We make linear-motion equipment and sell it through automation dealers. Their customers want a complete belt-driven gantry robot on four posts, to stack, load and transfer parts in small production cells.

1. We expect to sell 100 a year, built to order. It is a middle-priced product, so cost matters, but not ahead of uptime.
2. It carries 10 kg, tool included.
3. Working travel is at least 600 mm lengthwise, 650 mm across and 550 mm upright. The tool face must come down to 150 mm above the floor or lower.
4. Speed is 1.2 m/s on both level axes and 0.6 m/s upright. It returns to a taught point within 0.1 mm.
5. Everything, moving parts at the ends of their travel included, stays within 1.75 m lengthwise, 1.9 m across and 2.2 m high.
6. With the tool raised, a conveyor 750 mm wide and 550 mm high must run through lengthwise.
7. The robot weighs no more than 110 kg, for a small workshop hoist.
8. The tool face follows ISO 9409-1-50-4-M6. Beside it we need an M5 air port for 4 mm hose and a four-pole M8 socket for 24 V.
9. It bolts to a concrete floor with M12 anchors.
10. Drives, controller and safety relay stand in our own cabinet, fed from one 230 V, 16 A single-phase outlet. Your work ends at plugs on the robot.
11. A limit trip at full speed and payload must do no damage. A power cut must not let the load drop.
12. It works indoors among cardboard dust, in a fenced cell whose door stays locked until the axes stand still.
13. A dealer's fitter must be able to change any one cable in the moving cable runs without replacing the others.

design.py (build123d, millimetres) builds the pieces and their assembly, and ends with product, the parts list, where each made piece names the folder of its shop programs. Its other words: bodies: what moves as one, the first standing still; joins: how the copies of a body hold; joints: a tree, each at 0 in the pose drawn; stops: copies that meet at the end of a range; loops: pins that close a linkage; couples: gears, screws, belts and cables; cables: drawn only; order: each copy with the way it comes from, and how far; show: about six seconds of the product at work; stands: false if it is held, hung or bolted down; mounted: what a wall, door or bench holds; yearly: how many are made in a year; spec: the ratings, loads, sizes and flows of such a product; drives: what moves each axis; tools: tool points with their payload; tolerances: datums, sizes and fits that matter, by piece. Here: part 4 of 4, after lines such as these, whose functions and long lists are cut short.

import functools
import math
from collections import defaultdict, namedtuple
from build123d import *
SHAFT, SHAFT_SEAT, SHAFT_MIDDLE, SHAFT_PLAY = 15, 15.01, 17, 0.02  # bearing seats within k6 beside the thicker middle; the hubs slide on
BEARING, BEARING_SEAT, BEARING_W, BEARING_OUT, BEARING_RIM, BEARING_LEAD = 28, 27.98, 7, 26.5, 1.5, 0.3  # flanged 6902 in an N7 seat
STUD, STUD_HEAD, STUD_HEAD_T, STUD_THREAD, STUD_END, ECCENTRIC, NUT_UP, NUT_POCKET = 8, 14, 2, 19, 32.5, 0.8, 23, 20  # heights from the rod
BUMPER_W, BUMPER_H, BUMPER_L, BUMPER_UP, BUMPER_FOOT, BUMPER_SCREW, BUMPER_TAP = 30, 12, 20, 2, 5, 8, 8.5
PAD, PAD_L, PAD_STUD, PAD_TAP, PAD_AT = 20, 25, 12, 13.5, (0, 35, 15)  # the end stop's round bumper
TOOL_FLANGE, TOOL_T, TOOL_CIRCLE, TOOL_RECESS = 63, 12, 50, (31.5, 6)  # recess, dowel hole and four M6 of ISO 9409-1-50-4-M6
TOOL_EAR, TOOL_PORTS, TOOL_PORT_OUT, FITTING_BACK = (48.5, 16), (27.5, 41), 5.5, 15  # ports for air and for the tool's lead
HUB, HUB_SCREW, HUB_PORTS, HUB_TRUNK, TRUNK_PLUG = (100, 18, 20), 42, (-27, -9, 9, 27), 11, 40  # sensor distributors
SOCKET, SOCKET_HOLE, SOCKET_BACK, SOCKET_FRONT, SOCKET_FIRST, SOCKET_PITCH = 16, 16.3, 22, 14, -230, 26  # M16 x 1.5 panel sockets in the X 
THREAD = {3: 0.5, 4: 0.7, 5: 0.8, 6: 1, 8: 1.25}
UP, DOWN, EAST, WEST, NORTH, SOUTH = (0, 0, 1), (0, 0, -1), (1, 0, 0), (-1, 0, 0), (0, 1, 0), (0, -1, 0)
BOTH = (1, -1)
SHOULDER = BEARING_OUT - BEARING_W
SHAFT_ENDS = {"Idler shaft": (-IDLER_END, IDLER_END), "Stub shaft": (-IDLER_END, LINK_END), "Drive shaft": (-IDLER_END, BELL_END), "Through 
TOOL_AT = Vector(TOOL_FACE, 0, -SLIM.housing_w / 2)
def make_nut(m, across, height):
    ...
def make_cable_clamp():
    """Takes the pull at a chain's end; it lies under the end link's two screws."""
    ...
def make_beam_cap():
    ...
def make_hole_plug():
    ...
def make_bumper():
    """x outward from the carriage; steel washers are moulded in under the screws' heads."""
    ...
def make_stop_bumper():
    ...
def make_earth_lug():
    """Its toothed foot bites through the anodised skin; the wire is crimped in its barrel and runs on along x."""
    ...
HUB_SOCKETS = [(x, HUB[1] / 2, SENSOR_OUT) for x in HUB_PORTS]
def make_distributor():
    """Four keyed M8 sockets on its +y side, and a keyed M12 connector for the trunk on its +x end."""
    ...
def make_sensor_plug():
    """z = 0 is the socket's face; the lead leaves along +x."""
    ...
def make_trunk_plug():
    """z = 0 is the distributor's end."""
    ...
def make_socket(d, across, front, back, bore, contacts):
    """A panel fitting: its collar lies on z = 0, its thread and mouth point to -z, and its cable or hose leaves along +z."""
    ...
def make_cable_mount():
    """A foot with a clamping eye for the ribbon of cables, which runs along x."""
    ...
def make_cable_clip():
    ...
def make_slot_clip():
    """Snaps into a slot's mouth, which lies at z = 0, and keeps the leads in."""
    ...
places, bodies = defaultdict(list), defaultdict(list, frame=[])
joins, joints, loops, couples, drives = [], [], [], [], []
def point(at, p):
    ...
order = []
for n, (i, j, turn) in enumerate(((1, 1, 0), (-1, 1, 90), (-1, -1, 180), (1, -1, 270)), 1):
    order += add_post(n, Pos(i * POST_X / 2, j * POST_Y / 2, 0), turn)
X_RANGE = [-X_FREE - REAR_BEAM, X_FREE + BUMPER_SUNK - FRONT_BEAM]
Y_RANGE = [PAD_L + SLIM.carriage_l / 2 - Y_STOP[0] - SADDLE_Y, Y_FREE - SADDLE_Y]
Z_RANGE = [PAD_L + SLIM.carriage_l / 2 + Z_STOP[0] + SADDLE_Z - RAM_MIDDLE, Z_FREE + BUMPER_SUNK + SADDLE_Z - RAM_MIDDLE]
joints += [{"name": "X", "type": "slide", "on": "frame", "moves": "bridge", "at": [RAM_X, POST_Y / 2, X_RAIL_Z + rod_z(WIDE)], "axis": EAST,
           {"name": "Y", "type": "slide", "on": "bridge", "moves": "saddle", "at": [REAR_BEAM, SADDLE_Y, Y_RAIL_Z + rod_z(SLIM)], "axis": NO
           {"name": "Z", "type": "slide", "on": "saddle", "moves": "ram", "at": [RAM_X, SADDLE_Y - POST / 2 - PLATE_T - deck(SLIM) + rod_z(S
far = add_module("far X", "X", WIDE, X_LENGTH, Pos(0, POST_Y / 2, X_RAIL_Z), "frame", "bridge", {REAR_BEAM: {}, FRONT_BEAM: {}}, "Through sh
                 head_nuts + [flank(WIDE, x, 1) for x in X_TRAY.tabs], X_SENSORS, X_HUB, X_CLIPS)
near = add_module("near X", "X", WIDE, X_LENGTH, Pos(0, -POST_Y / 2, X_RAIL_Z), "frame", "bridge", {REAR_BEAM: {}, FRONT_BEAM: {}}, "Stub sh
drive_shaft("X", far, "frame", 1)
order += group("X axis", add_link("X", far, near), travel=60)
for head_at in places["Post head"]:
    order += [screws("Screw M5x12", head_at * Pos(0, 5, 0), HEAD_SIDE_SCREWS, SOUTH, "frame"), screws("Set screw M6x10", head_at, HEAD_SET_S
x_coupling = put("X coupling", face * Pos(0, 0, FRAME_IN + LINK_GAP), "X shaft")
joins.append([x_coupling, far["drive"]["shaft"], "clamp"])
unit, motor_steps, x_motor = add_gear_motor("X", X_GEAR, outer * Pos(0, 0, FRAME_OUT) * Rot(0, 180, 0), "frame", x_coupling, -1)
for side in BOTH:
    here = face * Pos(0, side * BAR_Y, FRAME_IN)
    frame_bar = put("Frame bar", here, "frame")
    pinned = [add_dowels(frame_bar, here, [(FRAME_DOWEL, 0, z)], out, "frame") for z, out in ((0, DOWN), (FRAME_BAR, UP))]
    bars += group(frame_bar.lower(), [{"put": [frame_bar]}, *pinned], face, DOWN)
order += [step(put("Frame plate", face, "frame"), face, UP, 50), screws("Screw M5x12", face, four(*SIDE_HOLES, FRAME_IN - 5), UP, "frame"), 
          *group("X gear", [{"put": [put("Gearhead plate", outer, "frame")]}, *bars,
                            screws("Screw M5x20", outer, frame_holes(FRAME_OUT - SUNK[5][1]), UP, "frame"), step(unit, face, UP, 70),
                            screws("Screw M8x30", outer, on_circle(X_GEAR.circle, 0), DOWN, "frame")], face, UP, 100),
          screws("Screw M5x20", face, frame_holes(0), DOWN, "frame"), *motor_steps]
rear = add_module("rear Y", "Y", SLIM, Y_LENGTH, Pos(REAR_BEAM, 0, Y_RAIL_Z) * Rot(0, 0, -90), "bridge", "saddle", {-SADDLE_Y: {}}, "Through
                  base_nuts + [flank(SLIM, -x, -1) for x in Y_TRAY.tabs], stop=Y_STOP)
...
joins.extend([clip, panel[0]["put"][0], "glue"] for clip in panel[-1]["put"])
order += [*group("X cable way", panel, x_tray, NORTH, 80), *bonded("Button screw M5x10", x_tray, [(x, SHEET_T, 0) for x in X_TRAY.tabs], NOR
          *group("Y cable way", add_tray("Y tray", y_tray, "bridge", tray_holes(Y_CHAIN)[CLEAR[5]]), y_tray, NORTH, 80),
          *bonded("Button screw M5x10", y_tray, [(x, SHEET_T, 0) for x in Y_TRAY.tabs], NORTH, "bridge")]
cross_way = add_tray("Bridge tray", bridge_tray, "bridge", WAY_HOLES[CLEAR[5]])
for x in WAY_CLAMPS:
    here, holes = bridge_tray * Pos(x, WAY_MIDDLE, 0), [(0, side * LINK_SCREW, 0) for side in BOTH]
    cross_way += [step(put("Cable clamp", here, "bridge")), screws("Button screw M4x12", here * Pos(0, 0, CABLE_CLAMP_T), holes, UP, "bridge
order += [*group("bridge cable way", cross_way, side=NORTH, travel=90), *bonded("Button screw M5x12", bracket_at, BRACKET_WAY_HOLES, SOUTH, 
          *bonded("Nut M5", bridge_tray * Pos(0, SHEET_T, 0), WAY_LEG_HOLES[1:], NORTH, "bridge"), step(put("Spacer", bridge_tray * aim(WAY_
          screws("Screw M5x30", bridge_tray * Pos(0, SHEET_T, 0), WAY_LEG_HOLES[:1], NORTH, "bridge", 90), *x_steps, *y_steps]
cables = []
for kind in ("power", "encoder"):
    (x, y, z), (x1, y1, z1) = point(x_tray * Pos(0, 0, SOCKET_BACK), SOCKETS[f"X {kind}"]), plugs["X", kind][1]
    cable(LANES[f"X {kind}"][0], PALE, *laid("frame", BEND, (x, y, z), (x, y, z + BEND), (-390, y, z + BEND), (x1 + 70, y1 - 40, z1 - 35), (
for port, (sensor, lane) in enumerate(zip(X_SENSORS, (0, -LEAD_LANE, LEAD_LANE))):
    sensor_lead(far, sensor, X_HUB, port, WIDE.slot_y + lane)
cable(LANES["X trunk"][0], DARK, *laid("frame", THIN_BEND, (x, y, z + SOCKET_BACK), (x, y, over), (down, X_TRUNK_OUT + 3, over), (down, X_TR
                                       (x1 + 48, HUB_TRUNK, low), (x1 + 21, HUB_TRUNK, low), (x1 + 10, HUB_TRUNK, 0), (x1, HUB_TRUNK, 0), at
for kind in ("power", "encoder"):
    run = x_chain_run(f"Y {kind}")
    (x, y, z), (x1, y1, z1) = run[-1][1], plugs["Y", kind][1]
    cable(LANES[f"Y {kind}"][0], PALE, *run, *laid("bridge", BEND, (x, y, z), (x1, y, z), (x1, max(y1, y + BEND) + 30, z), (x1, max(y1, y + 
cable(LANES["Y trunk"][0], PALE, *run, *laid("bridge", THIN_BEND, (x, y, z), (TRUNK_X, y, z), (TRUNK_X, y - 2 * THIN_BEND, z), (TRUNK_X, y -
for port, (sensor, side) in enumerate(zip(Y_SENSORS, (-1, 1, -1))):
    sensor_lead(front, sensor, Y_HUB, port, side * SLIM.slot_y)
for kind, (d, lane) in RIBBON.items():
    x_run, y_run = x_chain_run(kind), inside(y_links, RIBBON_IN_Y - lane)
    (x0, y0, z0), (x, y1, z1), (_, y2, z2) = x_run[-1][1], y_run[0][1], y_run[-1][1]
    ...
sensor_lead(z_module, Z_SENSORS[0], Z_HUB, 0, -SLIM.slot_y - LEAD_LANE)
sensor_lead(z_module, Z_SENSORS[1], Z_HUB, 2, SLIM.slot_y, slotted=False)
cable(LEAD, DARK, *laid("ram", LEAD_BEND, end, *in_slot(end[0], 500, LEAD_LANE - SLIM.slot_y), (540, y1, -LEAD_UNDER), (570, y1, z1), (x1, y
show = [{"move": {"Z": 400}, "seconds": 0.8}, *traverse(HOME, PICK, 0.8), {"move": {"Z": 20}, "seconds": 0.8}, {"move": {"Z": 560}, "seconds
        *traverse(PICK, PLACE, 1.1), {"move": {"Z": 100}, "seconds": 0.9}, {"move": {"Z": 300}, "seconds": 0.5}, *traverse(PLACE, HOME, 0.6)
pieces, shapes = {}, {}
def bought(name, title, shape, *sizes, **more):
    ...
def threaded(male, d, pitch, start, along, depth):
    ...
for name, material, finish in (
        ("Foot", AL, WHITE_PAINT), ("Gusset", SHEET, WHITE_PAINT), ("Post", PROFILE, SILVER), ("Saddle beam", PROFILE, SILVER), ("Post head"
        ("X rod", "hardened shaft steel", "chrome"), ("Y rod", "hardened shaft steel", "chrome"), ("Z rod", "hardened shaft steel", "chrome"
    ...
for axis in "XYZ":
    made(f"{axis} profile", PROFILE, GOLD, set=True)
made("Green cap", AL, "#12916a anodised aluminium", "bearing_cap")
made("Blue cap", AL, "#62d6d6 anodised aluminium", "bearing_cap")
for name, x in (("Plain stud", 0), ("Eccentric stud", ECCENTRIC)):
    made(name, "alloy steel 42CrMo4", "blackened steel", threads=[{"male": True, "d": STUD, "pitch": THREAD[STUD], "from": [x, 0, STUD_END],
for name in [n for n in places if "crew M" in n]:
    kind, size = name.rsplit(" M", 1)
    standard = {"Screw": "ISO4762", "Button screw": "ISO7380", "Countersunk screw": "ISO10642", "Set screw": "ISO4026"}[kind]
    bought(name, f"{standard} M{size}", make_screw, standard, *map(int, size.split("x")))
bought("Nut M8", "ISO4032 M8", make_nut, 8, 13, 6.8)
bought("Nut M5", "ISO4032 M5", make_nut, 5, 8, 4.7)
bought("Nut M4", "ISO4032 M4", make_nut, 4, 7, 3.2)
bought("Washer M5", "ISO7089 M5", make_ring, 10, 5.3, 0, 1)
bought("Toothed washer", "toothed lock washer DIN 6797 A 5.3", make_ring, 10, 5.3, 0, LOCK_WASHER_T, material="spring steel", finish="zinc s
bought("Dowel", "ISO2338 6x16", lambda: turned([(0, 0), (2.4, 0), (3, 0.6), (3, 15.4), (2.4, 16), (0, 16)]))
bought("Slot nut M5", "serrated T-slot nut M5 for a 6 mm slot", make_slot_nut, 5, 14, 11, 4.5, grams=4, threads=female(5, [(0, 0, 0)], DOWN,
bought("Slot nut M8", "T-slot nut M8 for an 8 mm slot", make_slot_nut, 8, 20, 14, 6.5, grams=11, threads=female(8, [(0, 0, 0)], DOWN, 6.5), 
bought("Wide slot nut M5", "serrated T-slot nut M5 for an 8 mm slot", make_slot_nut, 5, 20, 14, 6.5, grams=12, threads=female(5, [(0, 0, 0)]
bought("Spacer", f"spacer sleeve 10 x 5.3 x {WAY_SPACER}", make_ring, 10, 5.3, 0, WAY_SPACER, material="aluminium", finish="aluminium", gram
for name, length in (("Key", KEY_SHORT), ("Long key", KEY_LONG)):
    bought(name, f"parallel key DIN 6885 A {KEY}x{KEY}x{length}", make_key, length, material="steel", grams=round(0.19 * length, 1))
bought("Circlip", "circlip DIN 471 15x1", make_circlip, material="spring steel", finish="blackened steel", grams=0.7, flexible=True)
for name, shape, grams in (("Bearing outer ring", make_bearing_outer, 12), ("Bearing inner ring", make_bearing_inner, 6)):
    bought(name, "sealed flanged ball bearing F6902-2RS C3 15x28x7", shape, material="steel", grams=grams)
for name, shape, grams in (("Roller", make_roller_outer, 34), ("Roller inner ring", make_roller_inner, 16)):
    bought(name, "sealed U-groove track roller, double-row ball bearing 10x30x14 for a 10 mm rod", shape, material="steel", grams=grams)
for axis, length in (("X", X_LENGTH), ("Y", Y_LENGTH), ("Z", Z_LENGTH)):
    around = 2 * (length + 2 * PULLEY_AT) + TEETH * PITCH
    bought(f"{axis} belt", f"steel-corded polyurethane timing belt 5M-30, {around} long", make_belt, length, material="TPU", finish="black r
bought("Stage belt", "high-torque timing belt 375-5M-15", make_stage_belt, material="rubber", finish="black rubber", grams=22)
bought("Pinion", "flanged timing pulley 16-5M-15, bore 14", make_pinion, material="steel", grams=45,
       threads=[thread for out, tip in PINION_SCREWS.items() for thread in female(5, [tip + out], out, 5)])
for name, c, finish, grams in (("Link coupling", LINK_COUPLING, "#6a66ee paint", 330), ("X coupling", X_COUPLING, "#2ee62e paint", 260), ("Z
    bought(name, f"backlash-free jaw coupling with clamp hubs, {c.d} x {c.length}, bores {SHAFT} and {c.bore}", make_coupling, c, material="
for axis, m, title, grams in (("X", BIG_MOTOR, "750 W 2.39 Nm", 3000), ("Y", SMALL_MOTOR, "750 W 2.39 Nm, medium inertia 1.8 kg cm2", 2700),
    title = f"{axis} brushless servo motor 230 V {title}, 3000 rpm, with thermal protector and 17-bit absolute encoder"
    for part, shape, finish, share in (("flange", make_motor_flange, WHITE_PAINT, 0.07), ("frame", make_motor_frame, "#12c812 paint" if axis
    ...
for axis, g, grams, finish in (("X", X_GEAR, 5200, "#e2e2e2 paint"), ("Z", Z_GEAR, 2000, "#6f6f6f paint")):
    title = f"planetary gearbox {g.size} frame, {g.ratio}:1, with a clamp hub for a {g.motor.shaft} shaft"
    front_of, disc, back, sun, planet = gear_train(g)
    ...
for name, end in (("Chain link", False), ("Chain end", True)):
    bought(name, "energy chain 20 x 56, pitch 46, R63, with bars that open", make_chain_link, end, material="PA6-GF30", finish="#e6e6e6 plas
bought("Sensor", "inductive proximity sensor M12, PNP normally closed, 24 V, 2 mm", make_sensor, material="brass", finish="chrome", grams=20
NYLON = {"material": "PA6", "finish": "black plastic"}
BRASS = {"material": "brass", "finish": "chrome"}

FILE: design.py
bought("Distributor", "sensor distributor, four M8 ports of 4 poles and an M12 connector of 8 poles, 24 V", make_distributor, material="PBT-GF30", finish="black plastic", grams=50,
       threads=[*[threaded(False, 8, 1, p, SOUTH, 7) for p in HUB_SOCKETS], threaded(True, 12, 1, (HUB[0] / 2 + 10, 0, HUB_TRUNK), WEST, 10)])
bought("Sensor plug", "keyed angled plug M8, 4 poles, moulded onto its lead", make_sensor_plug, grams=5, threads=[threaded(True, 8, 1, (0, 0, -6), UP, 6)], **NYLON)
bought("Trunk plug", "keyed plug M12, 8 poles, moulded onto its cable", make_trunk_plug, grams=14, threads=[threaded(False, 12, 1, (0, 0, 2), UP, 8)], **NYLON)
for name, title, bore, contacts in (("Power socket", "keyed servo power panel socket, 3 poles, earth and brake pair, 630 V 14 A", 10, 6), ("Signal socket", "keyed panel socket M12, 8 poles, screened, 30 V 2 A", 10, 8),
                                    ("Air union", "push-in bulkhead union for 4 mm hose", 4, 0)):
    bought(name, title, make_socket, SOCKET, 19, SOCKET_FRONT, SOCKET_BACK, bore, contacts, grams=22, threads=[threaded(True, SOCKET, 1.5, (0, 0, -SOCKET_FRONT), UP, SOCKET_FRONT)], **BRASS)
bought("Socket nut", "lock nut M16 x 1.5", make_nut, SOCKET, 19, 3, grams=3, threads=[threaded(False, SOCKET, 1.5, (0, 0, 0), UP, 3)], **BRASS)
bought("Tool socket", "keyed panel socket M8, 4 poles, 30 V 3 A, with an M10 x 1 body", make_socket, 10, 11, TOOL_T, FITTING_BACK, 7, 4, grams=8, threads=[threaded(True, 10, 1, (0, 0, -TOOL_T), UP, TOOL_T)], **BRASS)
bought("Air fitting", "push-in fitting M5 for 4 mm hose", make_socket, 5, 9, 4.5, FITTING_BACK, 2.5, 0, grams=4, threads=[threaded(True, 5, THREAD[5], (0, 0, -4.5), UP, 4.5)], **BRASS)
bought("Cable mount", "screw-on flat cable clamp with an eye that opens", make_cable_mount, material="PA6", finish="black plastic", grams=3)
bought("Cable clip", "self-adhesive snap-in clip for a cable of up to 7 mm", make_cable_clip, material="PA6", finish="#e6e6e6 plastic", grams=0.5)
bought("Slot clip", "snap-in cable retaining clip for a 6 mm slot", make_slot_clip, material="PP", finish="black plastic", grams=0.2)
bought("Cable clamp", "strain-relief cable clamp with an eye that opens, for a 56 mm energy chain", make_cable_clamp, material="PA6", finish="#e6e6e6 plastic", grams=5)
bought("Bumper", f"rectangular polyurethane bumper {BUMPER_W} x {BUMPER_H} x {BUMPER_L}, 90 Shore A, for two M3 screws", make_bumper, material="TPU", finish="black rubber", grams=8)
bought("Stop bumper", f"polyurethane bumper {PAD} x {PAD_L}, 90 Shore A, with an M6 stud", make_stop_bumper, material="TPU", finish="black rubber", grams=14,
       threads=[threaded(True, 6, THREAD[6], (0, 0, -PAD_STUD), UP, PAD_STUD)])
bought("Hole plug", f"ribbed plug for a {NUT_POCKET} mm hole", make_hole_plug, material="LDPE", finish="#dcdcdc plastic", grams=1)
bought("Earth lug", "loop-through earthing terminal M5 for anodised profile, 4 mm2", make_earth_lug, material="brass", finish="zinc steel", grams=5)
bought("Beam cap", "end cap with ribbed pegs for 80 x 80 profile", make_beam_cap, material="PA6", finish="#bdbdbd plastic", grams=22)

if __name__ == "__main__":
    shapes = {name: make() for name, make in shapes.items()}

    def copies(name):
        return [at * shapes[name] for at in places[name]]

    assembly = Compound(children=[
        *copies("Foot"),  # Foot
        *copies("Gusset"),  # Gusset
        *copies("Post"),  # Post
        *copies("Saddle beam"),  # Saddle beam
        *copies("Post head"),  # Post head
        *copies("X profile"),  # X profile
        *copies("Y profile"),  # Y profile
        *copies("Z profile"),  # Z profile
        *copies("X rod"),  # X rod
        *copies("Y rod"),  # Y rod
        *copies("Z rod"),  # Z rod
        *copies("X link shaft"),  # X link shaft
        *copies("Y link shaft"),  # Y link shaft
        *copies("Wide housing"),  # Wide housing
        *copies("Slim housing"),  # Slim housing
        *copies("Inspection plug"),  # Inspection plug
        *copies("Buffer"),  # Buffer
        *copies("Pulley"),  # Pulley
        *copies("Idler shaft"),  # Idler shaft
        *copies("Stub shaft"),  # Stub shaft
        *copies("Through shaft"),  # Through shaft
        *copies("Drive shaft"),  # Drive shaft
        *copies("End stop"),  # End stop
        *copies("Window pane"),  # Window pane
        *copies("Wide carriage"),  # Wide carriage
        *copies("Slim carriage"),  # Slim carriage
        *copies("Roller cover"),  # Roller cover
        *copies("Belt clamp"),  # Belt clamp
        *copies("Wiper"),  # Wiper
        *copies("Short flag"),  # Short flag
        *copies("Long flag"),  # Long flag
        *copies("Sensor clamp"),  # Sensor clamp
        *copies("Beam adapter"),  # Beam adapter
        *copies("Saddle plate"),  # Saddle plate
        *copies("Tool plate"),  # Tool plate
        *copies("Frame plate"),  # Frame plate
        *copies("Frame bar"),  # Frame bar
        *copies("Gearhead plate"),  # Gearhead plate
        *copies("Bell"),  # Bell
        *copies("Reducer case"),  # Reducer case
        *copies("Reducer cover"),  # Reducer cover
        *copies("Motor plate"),  # Motor plate
        *copies("Wheel"),  # Wheel
        *copies("X tray"),  # X tray
        *copies("Y tray"),  # Y tray
        *copies("Chain bracket"),  # Chain bracket
        *copies("Chain plate"),  # Chain plate
        *copies("Bridge tray"),  # Bridge tray
        *copies("Loop bracket"),  # Loop bracket
        *copies("Green cap"),  # Green cap
        *copies("Blue cap"),  # Blue cap
        *copies("Plain stud"),  # Plain stud
        *copies("Eccentric stud"),  # Eccentric stud
        *copies("Countersunk screw M8x25"),  # Countersunk screw M8x25
        *copies("Button screw M8x16"),  # Button screw M8x16
        *copies("Screw M8x25"),  # Screw M8x25
        *copies("Countersunk screw M3x8"),  # Countersunk screw M3x8
        *copies("Screw M5x65"),  # Screw M5x65
        *copies("Screw M5x20"),  # Screw M5x20
        *copies("Screw M5x12"),  # Screw M5x12
        *copies("Set screw M6x10"),  # Set screw M6x10
        *copies("Screw M4x12"),  # Screw M4x12
        *copies("Screw M8x30"),  # Screw M8x30
        *copies("Button screw M4x8"),  # Button screw M4x8
        *copies("Screw M5x16"),  # Screw M5x16
        *copies("Screw M6x20"),  # Screw M6x20
        *copies("Screw M5x25"),  # Screw M5x25
        *copies("Set screw M4x10"),  # Set screw M4x10
        *copies("Set screw M5x6"),  # Set screw M5x6
        *copies("Screw M8x16"),  # Screw M8x16
        *copies("Button screw M5x12"),  # Button screw M5x12
        *copies("Button screw M5x10"),  # Button screw M5x10
        *copies("Button screw M4x12"),  # Button screw M4x12
        *copies("Button screw M4x14"),  # Button screw M4x14
        *copies("Button screw M5x8"),  # Button screw M5x8
        *copies("Screw M3x12"),  # Screw M3x12
        *copies("Screw M5x30"),  # Screw M5x30
        *copies("Set screw M5x10"),  # Set screw M5x10
        *copies("Nut M8"),  # Nut M8
        *copies("Nut M5"),  # Nut M5
        *copies("Nut M4"),  # Nut M4
        *copies("Washer M5"),  # Washer M5
        *copies("Toothed washer"),  # Toothed washer
        *copies("Dowel"),  # Dowel
        *copies("Slot nut M5"),  # Slot nut M5
        *copies("Slot nut M8"),  # Slot nut M8
        *copies("Wide slot nut M5"),  # Wide slot nut M5
        *copies("Spacer"),  # Spacer
        *copies("Key"),  # Key
        *copies("Long key"),  # Long key
        *copies("Circlip"),  # Circlip
        *copies("Bearing outer ring"),  # Bearing outer ring
        *copies("Bearing inner ring"),  # Bearing inner ring
        *copies("Roller"),  # Roller
        *copies("Roller inner ring"),  # Roller inner ring
        *copies("X belt"),  # X belt
        *copies("Y belt"),  # Y belt
        *copies("Z belt"),  # Z belt
        *copies("Stage belt"),  # Stage belt
        *copies("Pinion"),  # Pinion
        *copies("Link coupling"),  # Link coupling
        *copies("X coupling"),  # X coupling
        *copies("Z coupling"),  # Z coupling
        *copies("X motor flange"),  # X motor flange
        *copies("X motor frame"),  # X motor frame
        *copies("X motor cover"),  # X motor cover
        *copies("X motor rotor"),  # X motor rotor
        *copies("X motor stator"),  # X motor stator
        *copies("X motor bearing"),  # X motor bearing
        *copies("X motor encoder"),  # X motor encoder
        *copies("X power lead"),  # X power lead
        *copies("X encoder lead"),  # X encoder lead
        *copies("Y motor flange"),  # Y motor flange
        *copies("Y motor frame"),  # Y motor frame
        *copies("Y motor cover"),  # Y motor cover
        *copies("Y motor rotor"),  # Y motor rotor
        *copies("Y motor stator"),  # Y motor stator
        *copies("Y motor bearing"),  # Y motor bearing
        *copies("Y motor encoder"),  # Y motor encoder
        *copies("Y power lead"),  # Y power lead
        *copies("Y encoder lead"),  # Y encoder lead
        *copies("Z motor flange"),  # Z motor flange
        *copies("Z motor frame"),  # Z motor frame
        *copies("Z motor cover"),  # Z motor cover
        *copies("Z motor rotor"),  # Z motor rotor
        *copies("Z motor stator"),  # Z motor stator
        *copies("Z motor bearing"),  # Z motor bearing
        *copies("Z motor encoder"),  # Z motor encoder
        *copies("Z motor brake"),  # Z motor brake
        *copies("Z power lead"),  # Z power lead
        *copies("Z encoder lead"),  # Z encoder lead
        *copies("X gearhead flange"),  # X gearhead flange
        *copies("X gearhead barrel"),  # X gearhead barrel
        *copies("X gearhead adapter"),  # X gearhead adapter
        *copies("X gearhead bearing"),  # X gearhead bearing
        *copies("X gearhead carrier"),  # X gearhead carrier
        *copies("X gearhead sun"),  # X gearhead sun
        *copies("X gearhead planet"),  # X gearhead planet
        *copies("Z gearhead flange"),  # Z gearhead flange
        *copies("Z gearhead barrel"),  # Z gearhead barrel
        *copies("Z gearhead adapter"),  # Z gearhead adapter
        *copies("Z gearhead bearing"),  # Z gearhead bearing
        *copies("Z gearhead carrier"),  # Z gearhead carrier
        *copies("Z gearhead sun"),  # Z gearhead sun
        *copies("Z gearhead planet"),  # Z gearhead planet
        *copies("Chain link"),  # Chain link
        *copies("Chain end"),  # Chain end
        *copies("Sensor"),  # Sensor
        *copies("Distributor"),  # Distributor
        *copies("Sensor plug"),  # Sensor plug
        *copies("Trunk plug"),  # Trunk plug
        *copies("Power socket"),  # Power socket
        *copies("Signal socket"),  # Signal socket
        *copies("Air union"),  # Air union
        *copies("Socket nut"),  # Socket nut
        *copies("Tool socket"),  # Tool socket
        *copies("Air fitting"),  # Air fitting
        *copies("Cable mount"),  # Cable mount
        *copies("Cable clip"),  # Cable clip
        *copies("Slot clip"),  # Slot clip
        *copies("Cable clamp"),  # Cable clamp
        *copies("Bumper"),  # Bumper
        *copies("Stop bumper"),  # Stop bumper
        *copies("Hole plug"),  # Hole plug
        *copies("Earth lug"),  # Earth lug
        *copies("Beam cap"),  # Beam cap
    ])

product = {
    "name": "Four-post belt-driven gantry robot",
    "yearly": 100,
    "pieces": pieces,
    "bodies": dict(bodies),
    "joins": joins,
    "joints": joints,
    "stops": [{"joint": "X", "at": X_RANGE[0], "between": [far["bumper", -1], far["drive"]["buffer"]]},
              {"joint": "X", "at": X_RANGE[1], "between": [far["bumper", 1], far["idler"]["buffer"]]},
              {"joint": "Y", "at": Y_RANGE[0], "between": [front["carriages"][0], front["stop"]]},
              {"joint": "Y", "at": Y_RANGE[1], "between": [front["bumper", -1], front["drive"]["buffer"]]},
              {"joint": "Z", "at": Z_RANGE[0], "between": [z_module["carriages"][0], z_module["stop"]]},
              {"joint": "Z", "at": Z_RANGE[1], "between": [z_module["bumper", 1], z_module["idler"]["buffer"]]}],
    "loops": loops,
    "couples": couples,
    # Forces at the belts: X 750 W and 5:1, Y 750 W and 3:1, Z 400 W and 10:1, on pulleys of 150 mm a turn; on X and Y the load's inertia is some ten times the rotor's
    "drives": [{"joint": "X", "by": x_motor, "rated": 475, "peak": 1400, "speed": 1200},
               {"joint": "Y", "by": y_motor, "rated": 285, "peak": 850, "speed": 1200},
               {"joint": "Z", "by": z_motor, "rated": 500, "peak": 1200, "speed": 600, "brake": True}],  # the brake holds 1,000 N against 210 N of ram and payload
    "tools": [{"on": tool_plate, "at": point(tool_at, TOOL_AT), "payload_kg": 10}],
    "cables": cables,
    "order": order,
    "show": show,
    "stands": False,
    "mounted": [f"Foot-{n}" for n in range(1, 5)],  # by four M12 floor anchors each
    "tolerances": {name: {"features": [{"at": [0, SHAFT_SEAT / 2, side * (SHOULDER + BEARING_W / 2)], "size": "h5"} for side in BOTH]} for name in SHAFT_ENDS},
    "spec": {"grams": 84000, "volts": 230, "watts": 1900, "mates": [[tool_plate, "PCD 50"]],
             "loads": [{"on": tool_plate, "newtons": 100, "way": DOWN}]},
}
